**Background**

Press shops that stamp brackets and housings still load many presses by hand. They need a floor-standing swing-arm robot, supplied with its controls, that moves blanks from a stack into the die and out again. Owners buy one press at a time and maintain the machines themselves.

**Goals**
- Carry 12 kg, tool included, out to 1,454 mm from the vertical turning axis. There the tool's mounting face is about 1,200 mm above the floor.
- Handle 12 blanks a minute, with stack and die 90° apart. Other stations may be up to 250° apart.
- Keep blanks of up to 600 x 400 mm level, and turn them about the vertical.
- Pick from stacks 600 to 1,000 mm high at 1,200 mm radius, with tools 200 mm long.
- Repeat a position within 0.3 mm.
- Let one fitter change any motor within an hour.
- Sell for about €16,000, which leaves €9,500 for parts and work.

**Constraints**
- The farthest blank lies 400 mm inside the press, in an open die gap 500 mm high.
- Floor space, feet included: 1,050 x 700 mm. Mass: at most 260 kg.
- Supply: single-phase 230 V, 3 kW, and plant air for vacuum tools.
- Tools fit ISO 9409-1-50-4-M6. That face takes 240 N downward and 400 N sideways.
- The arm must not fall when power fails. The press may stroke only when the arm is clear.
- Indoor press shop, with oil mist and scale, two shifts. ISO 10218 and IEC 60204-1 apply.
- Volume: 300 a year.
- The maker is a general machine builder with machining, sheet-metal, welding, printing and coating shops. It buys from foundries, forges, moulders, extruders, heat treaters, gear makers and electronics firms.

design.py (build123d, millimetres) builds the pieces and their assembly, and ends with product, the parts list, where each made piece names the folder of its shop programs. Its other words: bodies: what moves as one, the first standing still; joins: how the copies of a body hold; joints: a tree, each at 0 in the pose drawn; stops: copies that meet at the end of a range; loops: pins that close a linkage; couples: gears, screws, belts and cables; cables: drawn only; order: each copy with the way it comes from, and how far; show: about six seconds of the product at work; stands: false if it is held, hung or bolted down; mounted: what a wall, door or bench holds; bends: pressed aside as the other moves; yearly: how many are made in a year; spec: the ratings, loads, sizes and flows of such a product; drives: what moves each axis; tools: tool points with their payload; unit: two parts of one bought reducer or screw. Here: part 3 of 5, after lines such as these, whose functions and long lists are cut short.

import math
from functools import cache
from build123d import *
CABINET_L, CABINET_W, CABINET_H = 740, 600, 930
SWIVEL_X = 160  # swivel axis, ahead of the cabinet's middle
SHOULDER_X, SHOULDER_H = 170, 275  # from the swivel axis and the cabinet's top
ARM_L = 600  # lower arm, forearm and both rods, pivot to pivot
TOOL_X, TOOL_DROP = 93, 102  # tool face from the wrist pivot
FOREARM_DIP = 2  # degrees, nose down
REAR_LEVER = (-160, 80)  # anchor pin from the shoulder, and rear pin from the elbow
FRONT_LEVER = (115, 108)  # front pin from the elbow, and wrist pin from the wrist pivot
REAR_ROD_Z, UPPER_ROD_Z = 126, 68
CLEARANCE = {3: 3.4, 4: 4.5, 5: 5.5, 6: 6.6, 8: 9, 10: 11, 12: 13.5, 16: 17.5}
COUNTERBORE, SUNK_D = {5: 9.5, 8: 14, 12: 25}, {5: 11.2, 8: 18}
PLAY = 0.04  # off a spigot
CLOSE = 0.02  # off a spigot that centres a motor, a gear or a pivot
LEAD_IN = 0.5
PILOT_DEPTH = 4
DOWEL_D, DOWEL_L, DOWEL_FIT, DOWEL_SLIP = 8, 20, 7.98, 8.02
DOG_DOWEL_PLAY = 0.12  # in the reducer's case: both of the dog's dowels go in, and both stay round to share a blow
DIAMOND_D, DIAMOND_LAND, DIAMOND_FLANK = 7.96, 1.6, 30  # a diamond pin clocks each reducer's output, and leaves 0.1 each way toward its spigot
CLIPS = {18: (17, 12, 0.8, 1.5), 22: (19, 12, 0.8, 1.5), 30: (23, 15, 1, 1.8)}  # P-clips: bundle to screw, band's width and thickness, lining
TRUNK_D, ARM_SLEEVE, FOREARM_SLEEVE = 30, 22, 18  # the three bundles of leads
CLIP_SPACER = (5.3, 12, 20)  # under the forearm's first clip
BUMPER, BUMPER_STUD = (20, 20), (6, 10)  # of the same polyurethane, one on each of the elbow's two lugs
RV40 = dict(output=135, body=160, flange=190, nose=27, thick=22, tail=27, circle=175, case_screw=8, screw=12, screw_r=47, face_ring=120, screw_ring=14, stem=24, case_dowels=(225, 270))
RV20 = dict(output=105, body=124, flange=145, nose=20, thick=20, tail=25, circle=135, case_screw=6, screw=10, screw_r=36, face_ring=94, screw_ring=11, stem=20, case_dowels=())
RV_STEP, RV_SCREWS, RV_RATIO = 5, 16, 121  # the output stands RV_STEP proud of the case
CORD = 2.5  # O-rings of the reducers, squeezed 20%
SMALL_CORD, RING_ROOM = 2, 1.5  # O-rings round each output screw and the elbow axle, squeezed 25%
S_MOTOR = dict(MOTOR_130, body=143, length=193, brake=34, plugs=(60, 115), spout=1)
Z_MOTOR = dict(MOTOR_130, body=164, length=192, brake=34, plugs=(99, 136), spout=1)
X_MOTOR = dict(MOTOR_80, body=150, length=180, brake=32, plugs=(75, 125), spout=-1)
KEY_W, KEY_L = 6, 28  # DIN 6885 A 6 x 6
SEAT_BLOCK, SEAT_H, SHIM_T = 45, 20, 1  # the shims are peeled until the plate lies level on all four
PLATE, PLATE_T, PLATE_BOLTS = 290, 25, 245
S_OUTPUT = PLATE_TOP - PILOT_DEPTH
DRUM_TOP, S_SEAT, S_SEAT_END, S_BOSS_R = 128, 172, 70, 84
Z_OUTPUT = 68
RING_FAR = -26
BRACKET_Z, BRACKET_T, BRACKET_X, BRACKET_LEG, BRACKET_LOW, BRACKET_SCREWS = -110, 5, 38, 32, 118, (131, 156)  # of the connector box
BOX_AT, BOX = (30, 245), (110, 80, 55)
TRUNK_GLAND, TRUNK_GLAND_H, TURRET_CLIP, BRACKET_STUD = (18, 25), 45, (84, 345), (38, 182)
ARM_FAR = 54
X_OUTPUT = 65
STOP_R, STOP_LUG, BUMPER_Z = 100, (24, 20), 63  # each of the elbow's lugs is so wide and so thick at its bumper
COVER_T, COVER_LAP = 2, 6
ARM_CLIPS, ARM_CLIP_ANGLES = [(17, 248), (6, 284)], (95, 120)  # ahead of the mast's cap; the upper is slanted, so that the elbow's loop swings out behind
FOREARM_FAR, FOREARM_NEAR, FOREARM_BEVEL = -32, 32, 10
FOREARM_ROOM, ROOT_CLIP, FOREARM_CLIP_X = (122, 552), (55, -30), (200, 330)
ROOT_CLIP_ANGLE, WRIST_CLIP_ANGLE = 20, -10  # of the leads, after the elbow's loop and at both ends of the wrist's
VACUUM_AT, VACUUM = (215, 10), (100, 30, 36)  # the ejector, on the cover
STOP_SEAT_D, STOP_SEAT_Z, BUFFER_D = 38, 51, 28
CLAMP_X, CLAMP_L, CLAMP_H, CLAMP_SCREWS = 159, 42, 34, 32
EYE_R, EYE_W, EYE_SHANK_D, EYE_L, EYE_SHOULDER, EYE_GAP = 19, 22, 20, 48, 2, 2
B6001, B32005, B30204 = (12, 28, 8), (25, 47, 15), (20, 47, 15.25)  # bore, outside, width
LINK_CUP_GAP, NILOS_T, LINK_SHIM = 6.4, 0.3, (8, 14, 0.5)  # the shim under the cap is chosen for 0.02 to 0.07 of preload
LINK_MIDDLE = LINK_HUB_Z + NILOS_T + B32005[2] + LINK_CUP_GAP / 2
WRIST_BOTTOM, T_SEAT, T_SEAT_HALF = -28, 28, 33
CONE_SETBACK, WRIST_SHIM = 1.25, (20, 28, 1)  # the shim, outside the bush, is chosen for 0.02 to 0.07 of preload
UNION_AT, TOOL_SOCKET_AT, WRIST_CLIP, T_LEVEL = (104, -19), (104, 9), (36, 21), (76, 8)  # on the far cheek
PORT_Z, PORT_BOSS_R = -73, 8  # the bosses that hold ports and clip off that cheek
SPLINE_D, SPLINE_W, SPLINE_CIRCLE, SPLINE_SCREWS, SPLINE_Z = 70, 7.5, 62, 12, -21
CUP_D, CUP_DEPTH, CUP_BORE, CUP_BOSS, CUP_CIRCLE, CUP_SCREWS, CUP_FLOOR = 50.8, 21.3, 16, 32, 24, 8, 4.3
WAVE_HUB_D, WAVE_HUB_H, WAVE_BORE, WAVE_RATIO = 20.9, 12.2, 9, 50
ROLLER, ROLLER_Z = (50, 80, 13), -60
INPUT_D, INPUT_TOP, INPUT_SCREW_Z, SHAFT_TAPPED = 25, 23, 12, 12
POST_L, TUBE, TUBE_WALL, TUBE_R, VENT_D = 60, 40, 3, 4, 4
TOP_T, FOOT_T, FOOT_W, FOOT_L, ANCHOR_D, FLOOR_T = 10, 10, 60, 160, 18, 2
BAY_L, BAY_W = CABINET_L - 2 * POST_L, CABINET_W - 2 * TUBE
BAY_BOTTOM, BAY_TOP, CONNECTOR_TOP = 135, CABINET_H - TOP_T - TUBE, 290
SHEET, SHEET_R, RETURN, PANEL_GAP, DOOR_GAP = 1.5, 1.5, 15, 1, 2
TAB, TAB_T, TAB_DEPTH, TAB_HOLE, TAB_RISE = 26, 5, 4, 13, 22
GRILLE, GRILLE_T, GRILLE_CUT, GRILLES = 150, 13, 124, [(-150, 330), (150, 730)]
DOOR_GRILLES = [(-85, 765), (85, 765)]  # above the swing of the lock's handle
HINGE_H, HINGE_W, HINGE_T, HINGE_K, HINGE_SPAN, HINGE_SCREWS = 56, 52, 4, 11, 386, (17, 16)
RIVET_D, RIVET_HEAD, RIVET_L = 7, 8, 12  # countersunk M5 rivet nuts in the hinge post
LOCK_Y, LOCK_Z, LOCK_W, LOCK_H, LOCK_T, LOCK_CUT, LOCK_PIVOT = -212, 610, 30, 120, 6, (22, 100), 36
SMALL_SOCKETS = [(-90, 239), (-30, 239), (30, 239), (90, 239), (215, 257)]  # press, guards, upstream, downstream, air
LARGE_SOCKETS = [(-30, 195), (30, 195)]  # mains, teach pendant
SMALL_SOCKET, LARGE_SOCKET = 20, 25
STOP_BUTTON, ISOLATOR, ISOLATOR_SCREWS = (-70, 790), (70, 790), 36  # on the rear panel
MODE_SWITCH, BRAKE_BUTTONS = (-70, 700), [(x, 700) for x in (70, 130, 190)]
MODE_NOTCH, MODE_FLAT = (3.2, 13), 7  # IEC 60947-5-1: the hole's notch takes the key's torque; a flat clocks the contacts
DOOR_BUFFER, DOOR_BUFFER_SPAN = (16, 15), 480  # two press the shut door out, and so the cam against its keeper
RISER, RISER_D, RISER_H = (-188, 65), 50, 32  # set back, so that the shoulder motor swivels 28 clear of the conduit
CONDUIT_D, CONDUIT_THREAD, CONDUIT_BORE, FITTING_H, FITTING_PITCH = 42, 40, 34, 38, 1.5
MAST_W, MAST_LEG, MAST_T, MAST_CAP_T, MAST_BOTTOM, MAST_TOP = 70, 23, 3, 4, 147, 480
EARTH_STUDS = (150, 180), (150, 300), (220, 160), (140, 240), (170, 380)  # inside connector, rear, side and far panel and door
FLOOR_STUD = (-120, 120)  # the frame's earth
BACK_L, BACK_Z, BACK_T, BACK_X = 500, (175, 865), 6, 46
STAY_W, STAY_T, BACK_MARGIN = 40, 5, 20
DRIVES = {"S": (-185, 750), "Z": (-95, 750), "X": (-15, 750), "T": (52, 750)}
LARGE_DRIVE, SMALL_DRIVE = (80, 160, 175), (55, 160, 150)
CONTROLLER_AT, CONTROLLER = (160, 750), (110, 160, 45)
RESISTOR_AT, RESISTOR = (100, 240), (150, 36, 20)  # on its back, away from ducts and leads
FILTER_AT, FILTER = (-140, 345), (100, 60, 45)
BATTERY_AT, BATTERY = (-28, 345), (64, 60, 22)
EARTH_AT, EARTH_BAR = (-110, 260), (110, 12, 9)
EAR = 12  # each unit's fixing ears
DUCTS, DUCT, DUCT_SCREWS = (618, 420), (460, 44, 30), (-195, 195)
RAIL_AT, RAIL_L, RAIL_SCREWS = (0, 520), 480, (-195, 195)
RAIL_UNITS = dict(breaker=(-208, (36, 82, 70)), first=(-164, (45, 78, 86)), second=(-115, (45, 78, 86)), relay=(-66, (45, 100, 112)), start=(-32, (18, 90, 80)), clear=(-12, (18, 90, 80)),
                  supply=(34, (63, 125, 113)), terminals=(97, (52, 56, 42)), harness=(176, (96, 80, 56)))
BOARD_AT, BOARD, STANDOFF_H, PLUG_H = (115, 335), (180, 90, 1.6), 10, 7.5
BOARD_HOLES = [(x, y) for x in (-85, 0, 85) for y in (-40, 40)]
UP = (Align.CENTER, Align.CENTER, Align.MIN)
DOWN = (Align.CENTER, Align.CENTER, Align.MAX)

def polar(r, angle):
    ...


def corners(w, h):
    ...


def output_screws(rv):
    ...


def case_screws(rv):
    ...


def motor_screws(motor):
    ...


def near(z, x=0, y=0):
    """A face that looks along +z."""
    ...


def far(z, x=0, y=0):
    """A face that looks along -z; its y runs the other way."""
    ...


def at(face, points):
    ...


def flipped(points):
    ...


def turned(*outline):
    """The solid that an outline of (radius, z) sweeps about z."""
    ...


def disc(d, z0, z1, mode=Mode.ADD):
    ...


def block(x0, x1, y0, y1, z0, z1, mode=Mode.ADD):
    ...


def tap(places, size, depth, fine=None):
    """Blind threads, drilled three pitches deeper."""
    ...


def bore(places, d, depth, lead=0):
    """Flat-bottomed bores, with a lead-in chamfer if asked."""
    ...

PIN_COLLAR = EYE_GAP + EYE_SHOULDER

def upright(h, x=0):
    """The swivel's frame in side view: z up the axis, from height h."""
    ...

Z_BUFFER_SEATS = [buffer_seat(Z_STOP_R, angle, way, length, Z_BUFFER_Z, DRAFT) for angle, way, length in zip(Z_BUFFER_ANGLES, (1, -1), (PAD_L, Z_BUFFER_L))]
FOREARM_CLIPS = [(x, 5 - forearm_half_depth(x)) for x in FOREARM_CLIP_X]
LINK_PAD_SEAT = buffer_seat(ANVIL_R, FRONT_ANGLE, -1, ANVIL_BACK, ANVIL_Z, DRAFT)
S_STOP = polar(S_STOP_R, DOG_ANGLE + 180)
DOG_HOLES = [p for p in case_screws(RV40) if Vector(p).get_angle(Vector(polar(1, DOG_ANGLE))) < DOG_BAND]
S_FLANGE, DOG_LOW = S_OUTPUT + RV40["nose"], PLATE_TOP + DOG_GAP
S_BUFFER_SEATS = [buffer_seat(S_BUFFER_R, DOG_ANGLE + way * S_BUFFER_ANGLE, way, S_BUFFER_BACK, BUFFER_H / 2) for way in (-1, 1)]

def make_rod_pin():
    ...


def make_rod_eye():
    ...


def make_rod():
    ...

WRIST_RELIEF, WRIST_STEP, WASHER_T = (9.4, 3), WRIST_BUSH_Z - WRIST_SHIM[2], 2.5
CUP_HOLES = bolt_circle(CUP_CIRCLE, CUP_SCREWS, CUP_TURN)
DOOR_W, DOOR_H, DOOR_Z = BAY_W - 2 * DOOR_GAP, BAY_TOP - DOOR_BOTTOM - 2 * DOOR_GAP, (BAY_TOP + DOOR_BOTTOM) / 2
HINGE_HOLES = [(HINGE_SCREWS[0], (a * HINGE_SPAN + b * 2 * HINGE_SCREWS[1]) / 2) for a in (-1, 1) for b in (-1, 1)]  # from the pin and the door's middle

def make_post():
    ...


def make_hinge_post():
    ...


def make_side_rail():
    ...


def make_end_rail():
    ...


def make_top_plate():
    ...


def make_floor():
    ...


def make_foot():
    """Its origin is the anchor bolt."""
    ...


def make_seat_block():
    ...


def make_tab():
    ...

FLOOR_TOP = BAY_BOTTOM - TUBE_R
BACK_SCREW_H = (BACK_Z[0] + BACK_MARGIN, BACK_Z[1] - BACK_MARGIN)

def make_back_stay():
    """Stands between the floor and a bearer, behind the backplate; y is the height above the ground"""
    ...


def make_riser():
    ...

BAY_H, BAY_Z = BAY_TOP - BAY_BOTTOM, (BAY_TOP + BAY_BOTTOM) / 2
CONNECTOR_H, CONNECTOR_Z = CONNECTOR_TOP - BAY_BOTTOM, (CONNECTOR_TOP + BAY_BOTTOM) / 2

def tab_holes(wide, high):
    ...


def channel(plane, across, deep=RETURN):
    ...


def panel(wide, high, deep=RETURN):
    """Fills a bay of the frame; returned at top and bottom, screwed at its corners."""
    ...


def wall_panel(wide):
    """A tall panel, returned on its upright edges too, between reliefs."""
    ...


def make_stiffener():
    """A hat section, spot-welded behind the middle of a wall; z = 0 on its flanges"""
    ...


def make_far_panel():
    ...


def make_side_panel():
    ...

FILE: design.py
def make_rear_panel():
    switch = near(0, ISOLATOR[0], ISOLATOR[1] - BAY_Z)
    with BuildPart() as sheet:
        add(wall_panel(BAY_W))
        bore([near(0, x, z - BAY_Z) for x, z in (STOP_BUTTON, MODE_SWITCH, *BRAKE_BUTTONS)], 22.3, SHEET)
        with Locations((MODE_SWITCH[0], MODE_SWITCH[1] - BAY_Z)):
            block(-MODE_NOTCH[0] / 2, MODE_NOTCH[0] / 2, 0, MODE_NOTCH[1], -SHEET, 0, Mode.SUBTRACT)
        bore([switch], 10, SHEET)
        bore(at(switch, corners(ISOLATOR_SCREWS, ISOLATOR_SCREWS)), CLEARANCE[4], SHEET)
    return sheet.part


def make_connector_panel():
    with BuildPart() as sheet:
        add(panel(BAY_W, CONNECTOR_H))
        for places, d in ((SMALL_SOCKETS, SMALL_SOCKET), (LARGE_SOCKETS, LARGE_SOCKET)):
            bore([near(0, y, z - CONNECTOR_Z) for y, z in places], d + 0.4, SHEET)
    return sheet.part


DOOR_FLAT = (DOOR_W - 2 * (SHEET + SHEET_R), DOOR_H - 2 * (SHEET + SHEET_R))
DOOR_HINGE_HOLES = [(BAY_W / 2 - x, y) for x, y in HINGE_HOLES]


def door_tray():
    with BuildPart() as tray:
        extrude(channel(Plane.YZ, DOOR_H), amount=DOOR_FLAT[0] / 2, both=True)
        extrude(channel(Plane.XZ, DOOR_W), amount=DOOR_FLAT[1] / 2, both=True)
    return tray.part


def make_door():
    with BuildPart() as door:
        add(door_tray())
        with Locations(*[(x, z - DOOR_Z) for x, z in DOOR_GRILLES]):
            Box(GRILLE_CUT, GRILLE_CUT, SHEET, align=DOWN, mode=Mode.SUBTRACT)
        with Locations((LOCK_Y, LOCK_Z - DOOR_Z)):
            Box(*LOCK_CUT, SHEET, align=DOWN, mode=Mode.SUBTRACT)
        bore(at(near(0), DOOR_HINGE_HOLES), CLEARANCE[5], SHEET)
    return door.part


def ears(place, size):
    """The two screws of a unit: above and below a tall one, beside the others."""
    x, y = place
    return [(x, y + way * (size[1] + EAR) / 2) for way in (-1, 1)] if size[1] > size[0] else [(x + way * (size[0] + EAR) / 2, y) for way in (-1, 1)]


UNITS = [(DRIVES[k], LARGE_DRIVE if k in "SZ" else SMALL_DRIVE) for k in DRIVES] + [(CONTROLLER_AT, CONTROLLER), (FILTER_AT, FILTER), (BATTERY_AT, BATTERY), (EARTH_AT, EARTH_BAR)]
UNIT_SCREWS = [p for unit in UNITS for p in ears(*unit)]
RAIL_HOLES = [(RAIL_AT[0] + x, RAIL_AT[1]) for x in RAIL_SCREWS]
DUCT_HOLES = [(x, y) for y in DUCTS for x in DUCT_SCREWS]
STANDOFFS = [(BOARD_AT[0] + x, BOARD_AT[1] + y) for x, y in BOARD_HOLES]
STAY_Y = [way * (BACK_L - STAY_W) / 2 for way in (-1, 1)]
BACK_SCREWS = [(y, h) for h in BACK_SCREW_H for y in STAY_Y]


def make_backplate():
    """y is the height above the floor"""
    with BuildPart() as plate:
        with BuildSketch():
            with Locations((0, sum(BACK_Z) / 2)):
                RectangleRounded(BACK_L, BACK_Z[1] - BACK_Z[0], 5)
            for places, d in ((BACK_SCREWS, 6), (UNIT_SCREWS + RAIL_HOLES + DUCT_HOLES + ears(RESISTOR_AT, RESISTOR), 4), (STANDOFFS, 3)):
                with Locations(*places):
                    Circle(d / 2, mode=Mode.SUBTRACT)
        extrude(amount=-BACK_T)
    return plate.part


def make_interface_board():
    """Switches the brakes and the ejector's valves, and reads the vacuum switch and the tool's sensor"""
    with BuildPart() as board:
        with BuildSketch():
            Rectangle(*BOARD[:2])
            with Locations(*BOARD_HOLES):
                Circle(1.6, mode=Mode.SUBTRACT)
        extrude(amount=BOARD[2])
    return board.part


# ================================================================ bought: reducers, z from the output face toward the motor
def rv_length(rv):
    return rv["nose"] + rv["thick"] + rv["tail"]


def rv_tracks(rv, gap):
    """Where case and output meet: two rows of angular-contact balls, and the pins between them."""
    r, end = rv["output"] / 2 + gap, rv_length(rv)
    return [(r, RV_STEP), (r, 14), (r + 5, 19), (r, 24), (r, end - 16), (r + 5, end - 11), (r, end - 6), (r, end)]


def reducer_case(rv):
    r, end, top = (rv["body"] - PLAY) / 2, rv_length(rv), rv["nose"] + rv["thick"]
    groove = [(r, top + 4), (r - 2, top + 4), (r - 2, top + 7.4), (r, top + 7.4)]
    with BuildPart() as case:
        add(turned(*rv_tracks(rv, 0.05)[::-1], (r - 1, RV_STEP), (r, RV_STEP + 1), (r, rv["nose"]), (rv["flange"] / 2, rv["nose"]), (rv["flange"] / 2, top), (r, top), *groove, (r, end - 1), (r - 1, end)))
        bore(at(near(top), case_screws(rv)), CLEARANCE[rv["case_screw"]], rv["thick"])
        for angle in rv["case_dowels"]:
            bore([far(rv["nose"], *polar(rv["circle"] / 2, angle))], DOWEL_D + DOG_DOWEL_PLAY, DOWEL_L / 2 + 1, LEAD_IN)
    return case.part


def reducer_output(rv):
    r, end, ring = (rv["output"] - PLAY) / 2, rv_length(rv), rv["face_ring"] / 2
    with BuildPart() as output:
        add(turned((0, 0), (ring - 0.2, 0), (ring - 0.2, 2), (ring + 3.2, 2), (ring + 3.2, 0), (r - LEAD_IN, 0), (r, LEAD_IN), *rv_tracks(rv, -PLAY / 2), (0, end)))
        Hole(rv["stem"] / 2 + 0.1)
        bore([near(end)], rv["stem"] + 20, end / 2)
        with BuildSketch():  # the room of the two spur wheels
            SlotOverall(2 * rv["screw_r"] - 16, rv["stem"] + 12, rotation=90)
        extrude(amount=3, mode=Mode.SUBTRACT)
        tap(at(far(0), output_screws(rv)), rv["screw"], 22)
        bore([far(0, 0, -rv["screw_r"])], DOWEL_D, DOWEL_L / 2 + 1)
    return output.part


def make_diamond_pin():
    """A round shank under z = 0; over it the head, relieved to two lands that look along x"""
    r, end = DIAMOND_D / 2, DOWEL_L / 2
    tip = math.sqrt(r**2 - (DIAMOND_LAND / 2) ** 2) + DIAMOND_LAND / 2 / math.tan(math.radians(DIAMOND_FLANK))
    with BuildPart() as pin:
        add(turned((0, 0), (r, 0), (r, end - 2), (r - 0.6, end), (0, end)))
        with BuildSketch():
            side = tip * math.tan(math.radians(DIAMOND_FLANK))
            Polygon((tip, 0), (0, side), (-tip, 0), (0, -side), align=None)
        extrude(amount=end, mode=Mode.INTERSECT)
        add(turned((0, -end), (DOWEL_D / 2 - 0.6, -end), (DOWEL_D / 2, 1 - end), (DOWEL_D / 2, 0), (0, 0)))
    return pin.part


def input_gear(rv, motor, gap):
    """z from the motor's flange, which stands gap behind the reducer; its teeth aren't drawn."""
    tip, end = 4 - rv_length(rv) - gap, -motor["shaft_l"]
    with BuildPart() as gear:
        disc(motor["hub"], min(end - 6, -gap), -PILOT_DEPTH)
        chamfer(gear.edges().filter_by(GeomType.CIRCLE), 0.8)
        disc(rv["stem"], tip, end)
        bore([near(0)], motor["shaft"], motor["shaft_l"])
        block(motor["shaft"] / 2 - 2, motor["shaft"] / 2 + 2.8, -KEY_W / 2, KEY_W / 2, end, 0, Mode.SUBTRACT)
        Hole(CLEARANCE[6] / 2)
        bore([far(tip)], 11, end - GEAR_GRIP - tip)
    return gear.part


GEAR_GRIP = 28
S_GAP, Z_GAP, X_GAP = S_SEAT - S_OUTPUT - rv_length(RV40), Z_OUTPUT - RING_FAR - rv_length(RV40), X_OUTPUT - FOREARM_FAR - rv_length(RV20)


def make_circular_spline():
    with BuildPart() as ring:
        disc(SPLINE_D - 0.01, 0, SPLINE_W)
        chamfer(ring.edges().filter_by(GeomType.CIRCLE), 0.7)
        Hole(CUP_D / 2 + 0.05)
        with PolarLocations(SPLINE_CIRCLE / 2, SPLINE_SCREWS):
            Hole(1.75)
    return ring.part


def make_flexspline():
    r, low, boss = CUP_D / 2 - 0.2, -CUP_DEPTH, CUP_BOSS / 2
    with BuildPart() as cup:
        add(turned((0, low), (boss, low), (boss, low + 0.3), (r - 2.4, low + 0.3), (r - 0.3, low + 2.4), (r - 0.3, -0.6), (r, 0), (r, SPLINE_W),
                   (r - 0.9, SPLINE_W), (r - 0.9, low + 2.7), (r - 2.7, low + 0.9), (boss, low + 0.9), (boss, low + CUP_FLOOR), (0, low + CUP_FLOOR)))
        Hole(CUP_BORE / 2)
        with Locations(*CUP_HOLES):
            Hole(CLEARANCE[5] / 2)
    return cup.part


WAVE_SCREWS = [Rot(0, 0, a) * Pos(WAVE_HUB_D / 2, 0, (SPLINE_W + WAVE_HUB_H) / 2) * Rot(0, 90, 0) for a in (0, 90)]


def make_wave_generator():
    with BuildPart() as plug:
        disc(CUP_D - 2.5, 0, SPLINE_W - 0.3)
        add(turned((19.4, 4), (22.2, 4), (22.2, SPLINE_W), (19.4, SPLINE_W)), mode=Mode.SUBTRACT)  # the gap between the thin bearing's races
        disc(WAVE_HUB_D, 0, WAVE_HUB_H)
        Hole(WAVE_BORE / 2)
        bore(WAVE_SCREWS, 3, 7)
    return plug.part


# ================================================================ bought: servo motors, z from the flange toward the encoder
def motor_rooms(m):
    """Stator, brake and encoder: (diameter, from, to) of the room of each."""
    d, end = m["frame"] * 0.8, m["body"] - 8
    return (d, m["flange"] + 8, end - m["brake"]), (d, end - m["brake"] + 4, end), (m["cap"] - 10, m["body"] + 2, m["length"] - 4)


def plug_mouth(m, k):
    """Where the power (0) or encoder (1) cable leaves its angled plug."""
    d = m["plug"] * (1, 0.75)[k]
    return Vector(m["spout"] * 1.1 * d, -m["frame"] / 2 - d, m["plugs"][k]), d


def motor_case(m):
    side, notch = m["frame"], m["circle"] / 2 * math.sqrt(0.5) - 0.85 * m["screw"] - 0.8
    with BuildPart() as case:
        with BuildSketch() as flange:
            Rectangle(side, side)
            chamfer(flange.vertices(), side * 0.04)
        extrude(amount=m["flange"])
        with BuildSketch() as body:  # grooved at the corners, for the key
            Rectangle(side - 2, side - 2)
            with Locations(*corners(2 * (notch + side / 2), 2 * (notch + side / 2))):
                RectangleRounded(side, side, m["screw"] * 0.8, mode=Mode.SUBTRACT)
            chamfer([v for v in body.vertices() if max(abs(v.X), abs(v.Y)) > side / 2 - 1.1], side * 0.025)
        extrude(amount=m["body"])
        disc(m["cap"], m["body"], m["length"])
        chamfer(case.edges().filter_by(GeomType.CIRCLE).sort_by(Axis.Z)[-1], 2)
        disc(m["pilot"] - CLOSE, 1 - PILOT_DEPTH, 0)
        chamfer(case.edges().filter_by(GeomType.CIRCLE).sort_by(Axis.Z)[0], LEAD_IN)
        for k in (0, 1):
            mouth, d = plug_mouth(m, k)
            with Locations(Pos(0, 1.5 - side / 2, mouth.Z) * Rot(90, 0, 0)):
                add(turned((0, 0), (0.58 * d, 0), (0.58 * d, 0.45 * d), (d / 2, 0.45 * d), (d / 2, 1.45 * d), (0.4 * d, 1.55 * d), (0, 1.55 * d)))
            with Locations(Pos(mouth) * Rot(0, -90 * m["spout"], 0)):
                disc(0.7 * d, 0, 1.1 * d)
        for d, z0, z1 in motor_rooms(m):
            if z1 > z0:
                disc(d, z0, z1, Mode.SUBTRACT)
        disc(m["shaft"] + 0.1, -PILOT_DEPTH, m["body"] + 3, Mode.SUBTRACT)
        if "lip" in m:  # seat of its own oil seal
            bore([far(1 - PILOT_DEPTH)], *m["lip"])
        bore(at(near(m["flange"]), motor_screws(m)), CLEARANCE[m["screw"]], m["flange"])
    return case.part


def ring(bore_d, d, z0, z1):
    return turned((bore_d / 2, z0), (d / 2, z0), (d / 2, z1), (bore_d / 2, z1))


def motor_stator(m):
    d, z0, z1 = motor_rooms(m)[0]
    return ring(0.6 * d + 1, d, z0 + 2, z1 - 2)


def motor_brake(m):
    d, z0, z1 = motor_rooms(m)[1]
    return ring(m["shaft"] + 4, d, z0 + 6.3, z1)


def motor_encoder(m):
    d, z0, _ = motor_rooms(m)[2]
    return ring(0, d, z0 + 6, z0 + 11)

def motor_rotor(m):
    (d, z0, z1), brake, encoder = motor_rooms(m)
    r, end = m["shaft"] / 2, -m["shaft_l"]
    with BuildPart() as rotor:
        disc(m["shaft"] - 0.01, end, encoder[1] + 2)
        chamfer(rotor.edges().filter_by(GeomType.CIRCLE).sort_by(Axis.Z)[0], LEAD_IN)
        disc(0.6 * d, z0 + 4, z1 - 4)  # magnets
        disc(m["shaft"] + 6, z0 + 0.05, z1 - 0.05)  # shoulders between the bearings
        disc(0.7 * encoder[0], encoder[1] + 2, encoder[1] + 5)  # code disc
        if m["brake"]:
            disc(0.9 * d, brake[1] + 2, brake[1] + 6)  # friction disc
        if "hub" in m:
            with BuildSketch(Plane.YZ.offset(r - 3.5)):
                with Locations((0, end + 3 + KEY_L / 2)):
                    SlotOverall(KEY_L, KEY_W, rotation=90)
            extrude(amount=4, mode=Mode.SUBTRACT)
            tap([far(end)], 6, 14)
        else:  # two flats, for set screws
            block(r - 1, r, -r, r, end, -8, Mode.SUBTRACT)
            block(-r, r, r - 1, r, end, -8, Mode.SUBTRACT)
            tap([far(end)], 4, SHAFT_TAPPED)
    return rotor.part


def make_key():
    with BuildPart() as key:
        with BuildSketch(Plane.YZ):
            SlotOverall(KEY_L, KEY_W, rotation=90)
        extrude(amount=KEY_W)
    return key.part


# ================================================================ bought: bearings, seals, fasteners
def ball_ring(size, outer):
    """The balls are drawn as a ridge of the inner ring; it runs in the outer one's groove, and holds both together."""
    d, big, wide = size
    r, edge, track = (d + 0.32 * (big - d)) / 2 + 0.3 * outer, (big if outer else d) / 2, 0.3 * wide
    return turned((edge, 0), (r, 0), (r, wide / 2 - track), (r + track, wide / 2), (r, wide / 2 + track), (r, wide), (edge, wide))


def make_taper_cup():
    return turned((18.2, 0), (22.5, 0), (23.5, 1), (23.5, 12), (21, 12))


def make_taper_cone():
    """With its rollers, drawn as one cone."""
    return turned((10, CONE_SETBACK), (13.5, CONE_SETBACK), (13.5, 3), (18.85, 3), (20.7, 11), (16.5, 12.6), (16.5, B30204[2]), (11, B30204[2]), (10, B30204[2] - 1))


def make_link_cup():
    return turned((18.7, 0), (22.9, 0), (23.5, 0.6), (23.5, 11.5), (22, 11.5))


def make_link_cone():
    """With its rollers, drawn as one cone."""
    return turned((12.5, 0), (15.5, 0), (15.5, 1.5), (19.1, 1.5), (21.6, 10.3), (18.2, 12.5), (18.2, B32005[2]), (13.1, B32005[2]), (12.5, B32005[2] - 0.6))


def make_nilos_ring():
    """Clamped on a cone's back, z = 0; its edge runs on the cup, and keeps the grease in."""
    return turned((12.5, 0), (19, 0), (22.5, -2.4), (22.5, -3.45), (22.8, -3.45), (22.8, -2.25), (19.1, NILOS_T), (12.5, NILOS_T))


def shim(size):
    """DIN 988"""
    return ring(*size[:2], 0, size[2])


def roller_ring(outer):
    d, big, wide = ROLLER
    r, edge, gap = 32.15, (big if outer else d) / 2, 0.25 * outer
    return turned((edge, 0), (r + gap, 0), (r + gap, 3), (r + gap + 3.5, wide / 2), (r + gap, wide - 3), (r + gap, wide), (edge, wide))


def lip_seal(d, big, wide):
    """The air side lies on z = 0."""
    r, out = d / 2, big / 2
    return turned((out, 0), (out, wide), (out - 1.6, wide), (out - 1.6, 1.6), (r + 3, 1.6), (r + 2.6, wide - 1.5), (r + 1, wide - 1.5), (r, wide - 3), (r + 1, 0))


def o_ring(d, cord=CORD):
    with BuildPart() as seal:
        Torus((d + cord) / 2, cord / 2)
    return seal.part


def circlip(bore_d, d, thick):
    with BuildPart() as clip:
        add(ring(bore_d, d, 0, thick))
        block(0, d, -0.06 * d, 0.06 * d, 0, thick, Mode.SUBTRACT)
    return clip.part


HEAD_D = {3: 5.5, 4: 7, 5: 8.5, 6: 10, 8: 13, 10: 16, 12: 18, 16: 24}
KEY_AF = {3: 2.5, 4: 3, 5: 4, 6: 5, 8: 6, 10: 8, 12: 10, 16: 14}


def socket_screw(outline, top, across, depth):
    with BuildPart() as screw:
        add(turned(*outline))
        with BuildSketch(Plane.XY.offset(top)):
            RegularPolygon(across / 2, 6, major_radius=False)
        extrude(amount=-depth, mode=Mode.SUBTRACT)
    return screw.part


def shank(d, length):
    return [(0, -length), (d / 2 - 0.5, -length), (d / 2, 0.5 - length)]


def cap_screw(d, length):
    """ISO 4762"""
    r = HEAD_D[d] / 2
    return socket_screw([*shank(d, length), (d / 2, 0), (r, 0), (r, 0.9 * d), (r - 0.1 * d, d), (0, d)], d, KEY_AF[d], 0.55 * d)


def button_screw(d, length):
    """ISO 7380"""
    r, high = 0.95 * d, 0.55 * d
    return socket_screw([*shank(d, length), (d / 2, 0), (r, 0), (r, 0.15 * high), (0.9 * r, 0.4 * high), (0.4 * r, high), (0, high)], high, 0.6 * d, 0.6 * high)


def sunk_screw(d, length):
    """ISO 10642"""
    return socket_screw([*shank(d, length), (d / 2, -0.62 * d), (1.12 * d, 0), (0, 0)], 0, 0.6 * d, 0.44 * d)


def set_screw(d, length):
    """ISO 4026"""
    return socket_screw([*shank(d, length), (d / 2, 0), (0, 0)], 0, d / 2, 0.4 * length)


def shoulder_screw(d, length, thread):
    """ISO 7379; z = 0 at its shoulder."""
    r, head, (high, across) = (d - CLOSE) / 2, 0.75 * d, {12: (8, 6), 16: (11, 8)}[d]
    top = length + high
    return socket_screw([*shank(*thread), (thread[0] / 2, 0), (r, 0), (r, length), (head - 0.6, length), (head, length + 0.6), (head, top - 1), (head - 1, top), (0, top)], top, across, 0.55 * high)


def make_rivet_nut():
    """Drawn without the bulge that setting raises behind the wall"""
    r, sunk = RIVET_D / 2, (RIVET_HEAD - RIVET_D) / 2
    return turned((2.6, 0), (r + sunk, 0), (r, -sunk), (r, -RIVET_L), (2.5, -RIVET_L), (2.5, -RIVET_L / 2), (2.6, -RIVET_L / 2))


def nut(d, across, high, collar=0):
    with BuildPart() as hexagon:
        with BuildSketch():
            RegularPolygon(across / 2, 6, major_radius=False)
        extrude(amount=high)
        if collar:
            disc(0.9 * across, high, high + collar)
        Hole(d / 2)
    return hexagon.part


def make_grease_nipple():
    with BuildPart() as nipple:
        add(nut(2, 7, 3))
        add(turned((1, -5.5), (3, -5.5), (3, 0), (2.5, 0), (2.5, 6), (3.25, 8), (2, 10.5), (1, 10.5)))
    return nipple.part


def make_standoff():
    with BuildPart() as post:
        add(nut(3, 5.5, STANDOFF_H))
        disc(3, -6, STANDOFF_H - 6)
    return post.part


def clip_middle(d):
    """Where a P-clip holds its bundle, from its screw; the bundle runs along x."""
    reach, _, band, lining = CLIPS[d]
    return Vector(0, reach, d / 2 + lining + band)


def p_clip(d):
    """Band and lining are drawn as one"""
    (reach, wide, band, _), middle = CLIPS[d], clip_middle(d)
    with BuildPart() as clip:
        with BuildSketch(Plane.YZ):
            with Locations((middle.Y, middle.Z)):
                Circle(middle.Z)
            with Locations((reach, 0)):
                Rectangle(reach + wide / 2, 2 * band, align=(Align.MAX, Align.MIN))
            with Locations((middle.Y, middle.Z)):
                Circle(d / 2, mode=Mode.SUBTRACT)
        extrude(amount=wide / 2, both=True)
        bore([near(2 * band)], 5.3, 2 * band)
    return clip.part


def conduit_fitting(thread, conduit, bore_d, high):
    """Its shoulder lies on z = 0; the conduit plugs in from above."""
    r = conduit / 2
    with BuildPart() as fitting:
        add(nut(bore_d, conduit + 4, 8))
        add(turned((bore_d / 2, -12), (thread / 2, -12), (thread / 2, 0), (r + 1, 0), (r + 1, 12), (r + 3.5, 13), (r + 3.5, high - 10), (r + 2.5, high - 9), (r + 3.5, high - 8),
                   (r + 3.5, high - 2), (r + 2, high), (r + 0.2, high), (r + 0.2, 12), (bore_d / 2, 12)))
    return fitting.part


def make_hose_clamp():
    with BuildPart() as clamp:
        with BuildSketch():
            RectangleRounded(CLAMP_L, 26, 4)
        extrude(amount=CLAMP_H)
        bore([Pos(0, -13, CLAMP_H / 2) * Rot(90, 0, 0)], 20, 26)
        bore([near(CLAMP_H, way * CLAMP_SCREWS / 2) for way in (-1, 1)], CLEARANCE[5], CLAMP_H)
    return clamp.part


UNION_MOUTH = (19, 14, 8)  # of the union and the socket on the wrist, from their screws


def lugged_barrel():
    half, offset, high = UNION_MOUTH
    with BuildPart() as barrel:
        block(-6, 6, -6, offset, 0, 4)
        with Locations(Pos(0, offset, high) * Rot(0, 90, 0)):
            disc(15, -half, half)
        bore([near(4)], CLEARANCE[4], 4)
    return barrel.part


def make_air_union():
    """Takes the vacuum tube from behind, and the tool's tube in front."""
    with BuildPart() as union:
        add(lugged_barrel())
        bore([Pos(*UNION_MOUTH) * Rot(0, 90, 0)], 8.2, 2 * UNION_MOUTH[0])
    return union.part


def make_tool_socket():
    """For the tool's double-blank sensor."""
    with BuildPart() as socket:
        add(lugged_barrel())
        bore([Pos(-UNION_MOUTH[0], *UNION_MOUTH[1:]) * Rot(0, -90, 0)], 12, 9)
    return socket.part


ARM_GLAND_X = TURRET_CLIP[0] - CLIPS[ARM_SLEEVE][0]


def make_connector_box():
    """With the hood and gland of the trunk's plug, and the gland of the arm's leads; y is up, and x runs backward."""
    (x, out), top = TRUNK_GLAND, BOX[1] / 2
    with BuildPart() as box:
        add(eared(BOX))
        block(x - 30, x + 30, top, top + 30, out - 20, out + 20)
        with Locations(Pos(x, top, out) * Rot(-90, 0, 0)):
            disc(TRUNK_D + 6, 30, TRUNK_GLAND_H)
        with Locations(Pos(BOX_AT[0] - ARM_GLAND_X, top, clip_middle(ARM_SLEEVE).Z) * Rot(-90, 0, 0)):
            disc(ARM_SLEEVE + 4, 0, 12)
    return box.part


# ================================================================ bought: fittings of the cabinet
def hinge_leaf(way):
    """way is 1 for the frame's leaf, which has the pin, and -1 for the door's; the pin runs along y."""
    third, pin = HINGE_H / 3, Pos(0, 0, HINGE_K / 2 + 0.5) * Rot(-90, 0, 0)
    spans = [(-HINGE_H / 2, -third / 2 - 0.1), (third / 2 + 0.1, HINGE_H / 2)] if way > 0 else [(-third / 2, third / 2)]
    with BuildPart() as leaf:
        with BuildSketch():
            with Locations((way * (HINGE_W / 2 + HINGE_K / 2 + 0.5) / 2, 0)):
                RectangleRounded(HINGE_W / 2 - HINGE_K / 2 - 0.5, HINGE_H, 3)
        extrude(amount=HINGE_T)
        for y0, y1 in spans:
            block(*sorted((way * 1, way * 10)), y0, y1, 0.5, HINGE_T)
            with Locations(pin):
                disc(HINGE_K, y0, y1)
        with Locations(pin):
            disc(5 if way > 0 else 5.1, -HINGE_H / 2, HINGE_H / 2, Mode.ADD if way > 0 else Mode.SUBTRACT)
        with Locations(*[(way * HINGE_SCREWS[0], y * HINGE_SCREWS[1], HINGE_T) for y in (-1, 1)]):
            CounterSinkHole(CLEARANCE[5] / 2, SUNK_D[5] / 2, counter_sink_angle=90)
    return leaf.part


KEEPER_GAP = 0.5  # to the door in front of it
LOCK_DEPTH, CAM_T, CAM_L = RETURN + KEEPER_GAP + TAB_T, 3, 44
LOCK_SCREWS = [(0, -40), (0, 8)]


def make_lock_body():
    with BuildPart() as body:
        with BuildSketch():
            RectangleRounded(LOCK_W, LOCK_H, 8)
        extrude(amount=LOCK_T)
        block(0.3 - LOCK_CUT[0] / 2, LOCK_CUT[0] / 2 - 0.3, 0.3 - LOCK_CUT[1] / 2, LOCK_CUT[1] / 2 - 0.3, -12, 0)
        bore([near(LOCK_T, 0, LOCK_PIVOT)], 12.1, 30)
        tap(at(far(-12), flipped(LOCK_SCREWS)), 4, 8)
    return body.part


def make_lock_handle():
    """Its origin is the spindle."""
    with BuildPart() as handle:
        with BuildSketch(Plane.XY.offset(LOCK_T + 0.1)):
            with Locations((0, -LOCK_PIVOT)):
                SlotCenterToCenter(2 * LOCK_PIVOT + 8, 21, rotation=90)
        extrude(amount=LOCK_T)
        chamfer(handle.edges().group_by(Axis.Z)[-1], 1.5)
        disc(12, -LOCK_DEPTH, LOCK_T + 1)
        block(-4, 4, -4, 4, 0.3 - LOCK_DEPTH - CAM_T, -LOCK_DEPTH)
        bore([near(2 * LOCK_T + 0.1, 0, -2 * LOCK_PIVOT)], 14, 5)
        tap([far(0.3 - LOCK_DEPTH - CAM_T)], 5, 12)
    return handle.part


def make_lock_cam():
    with BuildPart() as cam:
        with BuildSketch():
            SlotCenterPoint((9 - CAM_L / 2 - 4.5, 0), (0, 0), 18)
            Rectangle(8.1, 8.1, mode=Mode.SUBTRACT)
        extrude(amount=-CAM_T)
        chamfer(cam.faces().sort_by(Axis.Z)[-1].outer_wire().edges(), 3, 1.5, reference=cam.faces().sort_by(Axis.Z)[-1])  # rides onto the keeper
    return cam.part


def make_door_buffer():
    with BuildPart() as buffer:
        disc(DOOR_BUFFER[0], 0, DOOR_BUFFER[1])
        disc(5, -10, 0)
    return buffer.part


def make_elbow_bumper():
    with BuildPart() as bumper:
        disc(BUMPER[0], 0, BUMPER[1])
        disc(BUMPER_STUD[0], -BUMPER_STUD[1], 0)
    return bumper.part


def make_lock_saddle():
    """Draws the lock's body against the door."""
    with BuildPart() as saddle:
        block(-LOCK_W / 2, LOCK_W / 2, LOCK_SCREWS[0][1] - 8, LOCK_SCREWS[1][1] + 8, -14.3, -SHEET)
        block(-LOCK_CUT[0] / 2 - 1, LOCK_CUT[0] / 2 + 1, -LOCK_H, LOCK_H, -12.3, 0, Mode.SUBTRACT)
        bore(at(near(-12), LOCK_SCREWS), CLEARANCE[4], 3)
    return saddle.part


FAN, FAN_T, FAN_Z = 120, 25, -39


def make_grille():
    """Louvred front, and a collar with two catches that holds the filter mat and the fan."""
    collar = GRILLE_CUT - 0.4
    with BuildPart() as grille:
        with BuildSketch():
            RectangleRounded(GRILLE, GRILLE, 4)
        extrude(amount=GRILLE_T)
        chamfer(grille.edges().group_by(Axis.Z)[-1], 2)
        block(-collar / 2, collar / 2, -collar / 2, collar / 2, FAN_Z + FAN_T, 0)
        block(-58, 58, -58, 58, FAN_Z + FAN_T, 4, Mode.SUBTRACT)
        with BuildSketch(Plane.YZ):
            with GridLocations(9.6, 1, 14, 1):
                Polygon((1, 3), (5.5, 3), (1.5, GRILLE_T + 1), (-4.5, GRILLE_T + 1), align=None)
        extrude(amount=GRILLE / 2 - 7, both=True, mode=Mode.SUBTRACT)
        for way in (-1, 1):
            with BuildSketch(Plane.XZ):
                Polygon(*[(way * x, z) for x, z in ((collar / 2 - 1, -SHEET - 0.05), (GRILLE_CUT / 2 + 0.6, -SHEET - 0.05), (collar / 2 - 1, -9))][::way], align=None)
            extrude(amount=12, both=True)
    return grille.part


def make_fan():
    with BuildPart() as fan:
        with BuildSketch():
            RectangleRounded(FAN, FAN, 6)
            Circle(FAN / 2 - 2.2, mode=Mode.SUBTRACT)
        extrude(amount=FAN_T)
        with PolarLocations(0, 2, 45, 180):
            Box(FAN - 2, 5, 3, align=UP)
        disc(42, 0, FAN_T - 2)
        for angle in range(0, 360, 60):
            with Locations(Rot(0, 0, angle) * Pos(37, 0, 13) * Rot(30, 0, 0)):
                Box(36, 28, 1.5)
    return fan.part


def panel_socket(thread):
    with BuildPart() as socket:
        disc(thread + 4, 0, 1.5)
        disc(thread, -22, 0)
        bore([near(1.5)], thread - 5, 12)
        block(-1, 1, thread / 2 - 4, thread / 2 - 2, -11, 0)  # its key
    return socket.part


def make_earth_stud():
    """Its flange is kept bare of paint, and is wide enough for the whole ring terminal."""
    return turned((0, 0), (6, 0), (6, 1), (2.5, 1), (2.5, 11.5), (2, 12), (0, 12))


def make_ring_terminal():
    with BuildPart() as terminal:
        add(ring(5.3, 9.5, 0, 0.8))
        block(3.5, 12, -2, 2, 0, 0.8)
        with Locations(Pos(0, 0, 2.6) * Rot(0, 90, 0)):
            disc(6, 11, 22)
    return terminal.part


BARREL = [(0, -24), (9, -24), (9, -13), (11, -13), (11, 0), (14.75, 0)]  # of the switches for a 22 mm hole


def make_stop_button():
    return turned(*BARREL, (14.75, 11), (9, 11), (9, 20), (20, 24), (20, 33), (14, 39), (0, 39))


def push_button():
    return turned(*BARREL, (14.75, 9), (12.5, 11), (11.4, 11), (11.4, 9), (11, 9), (11, 11), (0, 11))


def make_mode_switch():
    with BuildPart() as switch:
        add(turned(*BARREL, (14.75, 7), (13, 9), (0, 9)))
        block(-1.5, 1.5, 0, MODE_NOTCH[1] - 0.2, -1.2, 0)
        block(-9, 9, MODE_FLAT, 9, -24, -15, Mode.SUBTRACT)
        block(-1, 1, -4, 4, 9, 22)
        with Locations(near(31) * Rot(0, 90, 0)):  # the key's bow
            disc(22, -1, 1)
    return switch.part


def contact_block():
    with BuildPart() as contacts:
        block(-15, 15, -19, 19, -47, -16)
        disc(18, -24, -16, Mode.SUBTRACT)
    return contacts.part


def make_mode_contacts():
    with BuildPart() as contacts:
        add(contact_block())
        block(-9, 9, MODE_FLAT, 9, -24, -16)
    return contacts.part


def make_isolator_front():
    with BuildPart() as front:
        with BuildSketch():
            RectangleRounded(48, 48, 3)
        extrude(amount=5)
        disc(29, 5, 11)
        block(-5, 5, -17, 17, 11, 25)
        disc(6, -12, 0)
        bore(at(near(5), corners(ISOLATOR_SCREWS, ISOLATOR_SCREWS)), CLEARANCE[4], 5)
    return front.part


def make_isolator():
    with BuildPart() as switch:
        block(-22.5, 22.5, -22.5, 22.5, -32, -SHEET)
        bore([near(0)], 6.1, 13)
        tap(at(near(-SHEET), corners(ISOLATOR_SCREWS, ISOLATOR_SCREWS)), 4, 9)
    return switch.part


# ================================================================ bought: what the backplate carries, z out of it
EAR_T, RAIL_H = 2, 7.5


def eared(size):
    """A case on a base with two fixing ears."""
    wide, high, deep = size
    with BuildPart() as unit:
        Box(wide, high, deep, align=UP)
        chamfer(unit.edges().group_by(Axis.Z)[-1], 1)
        Box(*((wide, high + 2 * EAR) if high > wide else (wide + 2 * EAR, high)), EAR_T, align=UP)
        bore(at(near(EAR_T), ears((0, 0), size)), CLEARANCE[4], EAR_T)
    return unit.part


def servo_drive(size):
    wide, high, deep = size
    with BuildPart() as drive:
        add(eared(size))
        with Locations(*[(wide / 2 - 6, 0, k * deep / 13) for k in range(2, 12)]):  # heat sink
            Box(12, high, deep / 22, mode=Mode.SUBTRACT)
        block(-18, 18, 52, 70, deep - 1, deep, Mode.SUBTRACT)  # display
        block(-22, -8, -70, 10, deep, deep + 12)  # mains, resistor and motor
        block(-22, -8, 20, 36, deep, deep + 12)  # safe torque off
        for y in (-55, -20, 20):  # encoder, control, bus
            block(4, 18, y - 12, y + 12, deep, deep + 12)
    return drive.part


def make_controller():
    with BuildPart() as unit:
        add(eared(CONTROLLER))
        for x in (-42, 42):
            block(x - 5, x + 5, -72, 72, CONTROLLER[2], CONTROLLER[2] + 10)
    return unit.part


def make_vacuum_unit():
    with BuildPart() as unit:
        add(eared(VACUUM))
        with Locations(near(VACUUM[2], -33), near(VACUUM[2], 33)):  # silencer and filter
            disc(20, 0, 10)
        block(-14, 14, -12, 12, VACUUM[2], VACUUM[2] + 6)  # vacuum switch
    return unit.part


def make_rail():
    """EN 60715, 35 x 7.5"""
    with BuildPart() as rail:
        with BuildSketch(Plane.YZ):
            Polygon((-13.5, 0), (13.5, 0), (13.5, RAIL_H - 1), (17.5, RAIL_H - 1), (17.5, RAIL_H), (12.5, RAIL_H), (12.5, 1), (-12.5, 1), (-12.5, RAIL_H), (-17.5, RAIL_H), (-17.5, RAIL_H - 1), (-13.5, RAIL_H - 1), align=None)
        extrude(amount=RAIL_L / 2, both=True)
        bore([near(1, x) for x in RAIL_SCREWS], CLEARANCE[4], 1)
    return rail.part


def rail_unit(name):
    """Stepped case with terminals on both shoulders, and two catches for the rail."""
    wide, high, deep = RAIL_UNITS[name][1]
    with BuildPart() as unit:
        block(-wide / 2, wide / 2, -high / 2, high / 2, RAIL_H, deep - 14)
        block(-wide / 2, wide / 2, 16 - high / 2, high / 2 - 16, RAIL_H, deep)
        for way in (-1, 1):
            block(-wide / 2, wide / 2, *sorted((way * 17.55, way * 19)), 3, RAIL_H)
            block(-wide / 2, wide / 2, *sorted((way * 16.9, way * 19)), 5, RAIL_H - 1.05)
    return unit.part


def make_duct():
    long, wide, deep = DUCT
    with BuildPart() as duct:
        Box(long, wide, deep, align=UP)
        block(-long, long, 1.5 - wide / 2, wide / 2 - 1.5, 1.5, deep, Mode.SUBTRACT)
        with Locations((0, 0, 12)):
            with GridLocations(20, 1, long // 20 - 1, 1):
                Box(6, wide, deep, align=UP, mode=Mode.SUBTRACT)
        bore([near(1.5, x) for x in DUCT_SCREWS], CLEARANCE[4], 1.5)
    return duct.part


# ================================================================ where things stand
SIDE = Rot(90, 0, 0)
ROBOT = Pos(SWIVEL_X, 0, CABINET_H)
TURRET = ROBOT * SIDE
SHOULDER = TURRET * Pos(SHOULDER_X, SHOULDER_H)
ELBOW = SHOULDER * Pos(0, ARM_L)
FOREARM = ELBOW * Rot(0, 0, -FOREARM_DIP)
WRIST = FOREARM * Pos(ARM_L, 0) * Rot(0, 0, FOREARM_DIP)
TOOL = WRIST * upright(0, TOOL_X)
TOOL_INPUT = TOOL * Rot(0, 0, 180)
MOUNTING = ROBOT * Pos(0, 0, SEAT_H)

S_REDUCER = ROBOT * Pos(0, 0, S_OUTPUT) * Rot(0, 0, 180)
Z_REDUCER = SHOULDER * far(Z_OUTPUT)
X_REDUCER, X_CASE = ELBOW * far(X_OUTPUT), FOREARM * far(X_OUTPUT)
S_MOUNT = ROBOT * Pos(0, 0, S_SEAT) * Rot(0, 0, 180)
Z_MOUNT = SHOULDER * far(RING_FAR) * Rot(0, 0, 180)
X_MOUNT = FOREARM * far(FOREARM_FAR) * Rot(0, 0, 180)
T_MOUNT = TOOL_INPUT * Pos(0, 0, T_SEAT)
GEARED = [(S_MOUNT, S_MOTOR), (Z_MOUNT, Z_MOTOR), (X_MOUNT, X_MOTOR)]
REDUCERS = [(S_REDUCER, RV40), (Z_REDUCER, RV40), (X_CASE, RV20)]
OUTPUTS = [(S_REDUCER, RV40), (Z_REDUCER, RV40), (X_REDUCER, RV20)]
RING_SUNK = RING_ROOM - SMALL_CORD / 2
S_CASE_SCREWS = at(ROBOT * far(S_FLANGE), flipped(p for p in case_screws(RV40) if p not in DOG_HOLES))
SWIVEL_STOP, DOG, ELBOW_STOP = MOUNTING * near(PLATE_T, *S_STOP), ROBOT * near(DOG_LOW), FOREARM * near(STOP_SEAT_Z, STOP_R)
SWIVEL_BUFFERS, SHOULDER_BUFFER, PADS = [DOG * seat for seat in S_BUFFER_SEATS], SHOULDER * Z_BUFFER_SEATS[1], [SHOULDER * Z_BUFFER_SEATS[0], ELBOW * LINK_PAD_SEAT]
BUFFERS = [*SWIVEL_BUFFERS, SHOULDER_BUFFER, *PADS]

# Each eye has its shoulder toward the boss of its pin, and its shank along the rod
EYES = [
    SHOULDER * near(REAR_ROD_Z, *REAR_LEVER) * Rot(0, 0, 90),
    ELBOW * far(REAR_ROD_Z, *REAR_LEVER) * Rot(0, 0, 90),
    ELBOW * far(UPPER_ROD_Z, *FRONT_LEVER) * Rot(0, 0, FOREARM_DIP),
    WRIST * near(UPPER_ROD_Z, *FRONT_LEVER) * Rot(0, 0, 180 - FOREARM_DIP),
]
BOSSES = [eye * Pos(0, 0, -EYE_W / 2 - EYE_GAP) for eye in EYES]
PINS, PIVOTS = BOSSES[1:3], BOSSES[::3]
EYE_BEARINGS = [boss * Pos(0, 0, PIN_COLLAR + k * B6001[2]) for boss in BOSSES for k in (0, 1)]
WRIST_SIDES = [FOREARM * near(0, ARM_L), FOREARM * far(0, ARM_L)]
LINK_CUPS = [ELBOW * side * near(LINK_CUP_GAP / 2) for side in (far(LINK_MIDDLE), near(LINK_MIDDLE))]


def laid(face, place, angle):
    """On a face that looks to the far side, with its x at an angle of the side view."""
    return face * Pos(place[0], -place[1]) * Rot(0, 0, -angle)


# The leads are clipped on both sides of each joint, on the far side of the arm
BRACKET_FACE, ARM_FACE, FOREARM_FACE, CHEEK_FACE = TURRET * far(BRACKET_Z - BRACKET_T), SHOULDER * far(ARM_FAR - COVER_T), FOREARM * far(FOREARM_FAR - COVER_T), WRIST * far(PORT_Z)
JUNCTION = TURRET * near(BRACKET_Z - BRACKET_T, *BOX_AT) * Rot(0, 180, 0)
TRUNK_CLIP = Pos(*RISER, CABINET_H - TOP_T - TAB / 2) * SIDE * Rot(0, 0, 90) * Pos(-clip_middle(TRUNK_D))
ROOT_SPACER = laid(FOREARM * far(FOREARM_FAR), ROOT_CLIP, ROOT_CLIP_ANGLE)
LARGE_CLIPS = [laid(BRACKET_FACE, TURRET_CLIP, -90), *(laid(ARM_FACE, *clip) for clip in zip(ARM_CLIPS, ARM_CLIP_ANGLES)), ROOT_SPACER * near(CLIP_SPACER[2])]
SMALL_CLIPS = [laid(FOREARM_FACE, FOREARM_CLIPS[0], 180), laid(FOREARM_FACE, FOREARM_CLIPS[1], 180 + WRIST_CLIP_ANGLE), laid(CHEEK_FACE, WRIST_CLIP, WRIST_CLIP_ANGLE)]
CLIPPED = [(TRUNK_CLIP, TRUNK_D), *((p, ARM_SLEEVE) for p in LARGE_CLIPS[:3]), *((p, FOREARM_SLEEVE) for p in SMALL_CLIPS)]
EJECTOR = FOREARM * far(FOREARM_FAR - COVER_T, *VACUUM_AT)
UNION, TOOL_SOCKET = (laid(CHEEK_FACE, p, 180) for p in (UNION_AT, TOOL_SOCKET_AT))  # both open forward, into free air


def wall(turn, half, z, inset=TAB_DEPTH - SHEET):
    return Rot(0, 0, turn) * Pos(0, inset - half, z) * SIDE


NEAR_WALL, FAR_WALL = wall(0, CABINET_W / 2, BAY_Z), wall(180, CABINET_W / 2, BAY_Z)
REAR_WALL, CONNECTOR_WALL = wall(-90, CABINET_L / 2, BAY_Z), wall(90, CABINET_L / 2, CONNECTOR_Z)
DOOR = wall(90, CABINET_L / 2, DOOR_Z, 0)
LOCK = DOOR * Pos(LOCK_Y, LOCK_Z - DOOR_Z)
SPINDLE = LOCK * Pos(0, LOCK_PIVOT)
HINGES = [DOOR * Pos(BAY_W / 2, way * HINGE_SPAN / 2) for way in (-1, 1)]
KEEPER, *BUFFER_SEATS = at(DOOR * near(-RETURN - KEEPER_GAP, TAB_HOLE - BAY_W / 2), [(0, LOCK_Z + LOCK_PIVOT - DOOR_Z), (0, -DOOR_BUFFER_SPAN / 2), (0, DOOR_BUFFER_SPAN / 2)])
BACK = wall(90, BACK_X, 0, 0)
BRAKING = BACK * far(-BACK_T, *RESISTOR_AT)
PANEL_SCREWS = [p for face, size in ((NEAR_WALL, (BAY_L, BAY_H)), (FAR_WALL, (BAY_L, BAY_H)), (REAR_WALL, (BAY_W, BAY_H)), (CONNECTOR_WALL, (BAY_W, CONNECTOR_H))) for p in at(face, tab_holes(*size))]
FANS = [NEAR_WALL * Pos(x, z - BAY_Z) for x, z in GRILLES]
EXITS = [DOOR * Pos(x, z - DOOR_Z) for x, z in DOOR_GRILLES]
SMALL_PORTS, LARGE_PORTS = ([CONNECTOR_WALL * Pos(y, z - CONNECTOR_Z) for y, z in places] for places in (SMALL_SOCKETS, LARGE_SOCKETS))
STOP, SWITCH, MODE, *RELEASES = (REAR_WALL * Pos(x, z - BAY_Z) for x, z in (STOP_BUTTON, ISOLATOR, MODE_SWITCH, *BRAKE_BUTTONS))
STUDS = [face * far(-SHEET, x, z - middle) for (x, z), face, middle in zip(EARTH_STUDS, (CONNECTOR_WALL, REAR_WALL, NEAR_WALL, FAR_WALL, DOOR), (CONNECTOR_Z, BAY_Z, BAY_Z, BAY_Z, DOOR_Z))]
STUDS += [Pos(*FLOOR_STUD, FLOOR_TOP), TURRET * far(BRACKET_Z - BRACKET_T, *BRACKET_STUD) * Rot(0, 0, 180)]
FRAME_HINGE_HOLES = [(BAY_W / 2 + x, y) for x, y in HINGE_HOLES]
FITTINGS = [Pos(*RISER, CABINET_H + RISER_H), ROBOT * Pos(0, 0, MAST_TOP + MAST_CAP_T)]
POST_XY = ((CABINET_L - POST_L) / 2, (CABINET_W - TUBE) / 2)
RAIL_X, LOW_RAIL, TOP_RAIL = (CABINET_L - TUBE) / 2, BAY_BOTTOM - TUBE / 2, BAY_TOP + TUBE / 2
END_RAILS = [(-RAIL_X, LOW_RAIL), (RAIL_X, LOW_RAIL), (RAIL_X, CONNECTOR_TOP + TUBE / 2), (-RAIL_X, TOP_RAIL), (RAIL_X, TOP_RAIL)]
END_RAILS += [(SWIVEL_X + way * PLATE_BOLTS / 2, TOP_RAIL) for way in (-1, 1)]  # bearers under the robot
ANCHOR_X = CABINET_L / 2 - POST_L + FOOT_L - FOOT_W / 2


def on_rail(name):
    return BACK * Pos(RAIL_UNITS[name][0], RAIL_AT[1])


if __name__ == "__main__":
    post, side_rail, end_rail, foot, tab, seat_block = make_post(), make_side_rail(), make_end_rail(), make_foot(), make_tab(), make_seat_block()
    rod, eye, pin, key, nipple, contacts = make_rod(), make_rod_eye(), make_rod_pin(), make_key(), make_grease_nipple(), contact_block()
    case_40, output_40, grille, fan, duct, standoff = reducer_case(RV40), reducer_output(RV40), make_grille(), make_fan(), make_duct(), make_standoff()
    fitting = conduit_fitting(CONDUIT_THREAD, CONDUIT_D, CONDUIT_BORE, FITTING_H)
    screw = cache(cap_screw)
    button, sunk, grub, hexagon, clip, seal, cord = cache(button_screw), cache(sunk_screw), cache(set_screw), cache(nut), cache(circlip), cache(lip_seal), cache(o_ring)
    dowel = turned((0, 0), (DOWEL_D / 2 - 0.6, 0), (DOWEL_D / 2, 1), (DOWEL_D / 2, DOWEL_L - 1), (DOWEL_D / 2 - 0.6, DOWEL_L), (0, DOWEL_L))
    half_dowel, washer = Pos(0, 0, -DOWEL_L / 2), ring(13, 24, 0, WASHER_T)
    assembly = Compound(children=[
        # frame
        *[Pos(sx * ANCHOR_X, sy * POST_XY[1], 0) * Rot(0, 0, 90 - 90 * sx) * foot for sx, sy in corners(2, 2)],  # Foot
        Pos(*POST_XY, FOOT_T) * make_hinge_post(),  # Hinge post-1
        *[Pos(sx * POST_XY[0], sy * POST_XY[1], FOOT_T) * Rot(0, 0, 90 - 90 * sy) * post for sx, sy in corners(2, 2)[1:]],  # Post
        *[Pos(-BAY_L / 2, sy * POST_XY[1], z) * Rot(0, 90, 0) * Rot(0, 0, 90) * side_rail for z in (LOW_RAIL, TOP_RAIL) for sy in (-1, 1)],  # Side rail
        *[Pos(x, BAY_W / 2, z) * SIDE * end_rail for x, z in END_RAILS],  # End rail
        Pos(0, 0, FLOOR_TOP - FLOOR_T) * make_floor(),  # Floor-1
        Pos(0, 0, CABINET_H - TOP_T) * make_top_plate(),  # Top plate-1
        *[p * seat_block for p in at(ROBOT, corners(PLATE_BOLTS, PLATE_BOLTS))],  # Seat block
        *[p * make_back_stay() for p in at(BACK * near(-BACK_T - STAY_T), [(y, 0) for y in STAY_Y])],  # Back stay
        Pos(*RISER, CABINET_H) * make_riser(),  # Riser-1
        *[p * Pos(0, 0, -SHEET - TAB_T) * tab for p in PANEL_SCREWS],  # Tab
        *[p * near(-TAB_T) * tab for p in (KEEPER, *BUFFER_SEATS, TRUNK_CLIP)],  # Tab
        *[p * make_door_buffer() for p in BUFFER_SEATS],  # Door buffer
        # panels
        NEAR_WALL * make_side_panel(),  # Side panel-1
        FAR_WALL * make_far_panel(),  # Far panel-1
        REAR_WALL * make_rear_panel(),  # Rear panel-1
        CONNECTOR_WALL * make_connector_panel(),  # Connector panel-1
        *[p * far(-SHEET) * make_stiffener() for p in (NEAR_WALL, FAR_WALL, REAR_WALL)],  # Stiffener
        *[p * button(5, 8) for p in PANEL_SCREWS],  # Panel screw
        *[p * grille for p in FANS],  # Grille
        *[p * Pos(0, 0, FAN_Z) * fan for p in FANS],  # Fan
        *[p * panel_socket(SMALL_SOCKET) for p in SMALL_PORTS[:4]],  # Signal socket
        SMALL_PORTS[4] * panel_socket(SMALL_SOCKET),  # Air inlet-1
        LARGE_PORTS[0] * panel_socket(LARGE_SOCKET),  # Mains inlet-1
        LARGE_PORTS[1] * panel_socket(LARGE_SOCKET),  # Pendant socket-1
        *[p * far(-SHEET) * hexagon(SMALL_SOCKET, 24, 3) for p in SMALL_PORTS],  # Lock nut M20

        *[p * far(-SHEET) * hexagon(LARGE_SOCKET, 30, 3.5) for p in LARGE_PORTS],  # Lock nut M25
        STOP * make_stop_button(),  # Stop button-1
        MODE * make_mode_switch(),  # Mode switch-1
        *[p * push_button() for p in RELEASES],  # Brake button
        *[p * far(-SHEET) * hexagon(22, 26, 2.5) for p in (STOP, MODE, *RELEASES)],  # Lock nut M22
        STOP * contacts,  # Stop contacts-1
        MODE * make_mode_contacts(),  # Mode contacts-1
        *[p * contacts for p in RELEASES],  # Button contacts
        SWITCH * make_isolator_front(),  # Isolator knob-1
        SWITCH * make_isolator(),  # Isolator-1
        *[p * button(4, 12) for p in at(SWITCH * near(5), corners(ISOLATOR_SCREWS, ISOLATOR_SCREWS))],  # Isolator screw
        *[p * make_earth_stud() for p in STUDS],  # Earth stud
        *[p * near(1) * make_ring_terminal() for p in STUDS],  # Earth terminal
        *[p * near(1.8) * hexagon(5, 8, 4.7) for p in STUDS],  # Earth nut
        # door
        DOOR * make_door(),  # Door-1
        *[p * grille for p in EXITS],  # Exit grille
        *[p * hinge_leaf(1) for p in HINGES],  # Hinge frame leaf
        *[p * hinge_leaf(-1) for p in HINGES],  # Hinge door leaf
        *[p * make_rivet_nut() for p in at(DOOR, FRAME_HINGE_HOLES)],  # Rivet nut
        *[p * sunk(5, 16) for p in at(DOOR * near(HINGE_T), FRAME_HINGE_HOLES)],  # Frame hinge screw
        *[p * sunk(5, 12) for p in at(DOOR * near(HINGE_T), DOOR_HINGE_HOLES)],  # Door hinge screw
        *[p * hexagon(5, 8, 4.7) for p in at(DOOR * far(-SHEET), flipped(DOOR_HINGE_HOLES))],  # Hinge nut
        LOCK * make_lock_body(),  # Lock body-1
        LOCK * make_lock_saddle(),  # Lock saddle-1
        *[p * button(4, 8) for p in at(LOCK * far(-14.3), flipped(LOCK_SCREWS))],  # Lock screw
        SPINDLE * make_lock_handle(),  # Lock handle-1
        SPINDLE * near(LOCK_T + 1.1, 0, -2 * LOCK_PIVOT) * ring(2, 14, 0, 5.5),  # Lock cylinder-1
        SPINDLE * near(-LOCK_DEPTH) * make_lock_cam(),  # Lock cam-1
        SPINDLE * far(-LOCK_DEPTH - CAM_T) * button(5, 10),  # Cam screw-1
        # controls
        BACK * make_backplate(),  # Backplate-1
        *[p * button(5, 12) for p in at(BACK, BACK_SCREWS)],  # Backplate screw
        *[BACK * Pos(*DRIVES[k]) * servo_drive(LARGE_DRIVE) for k in "SZ"],  # Large servo drive
        *[BACK * Pos(*DRIVES[k]) * servo_drive(SMALL_DRIVE) for k in "XT"],  # Small servo drive
        BACK * Pos(*CONTROLLER_AT) * make_controller(),  # Motion controller-1
        BRAKING * eared(RESISTOR),  # Braking resistor-1
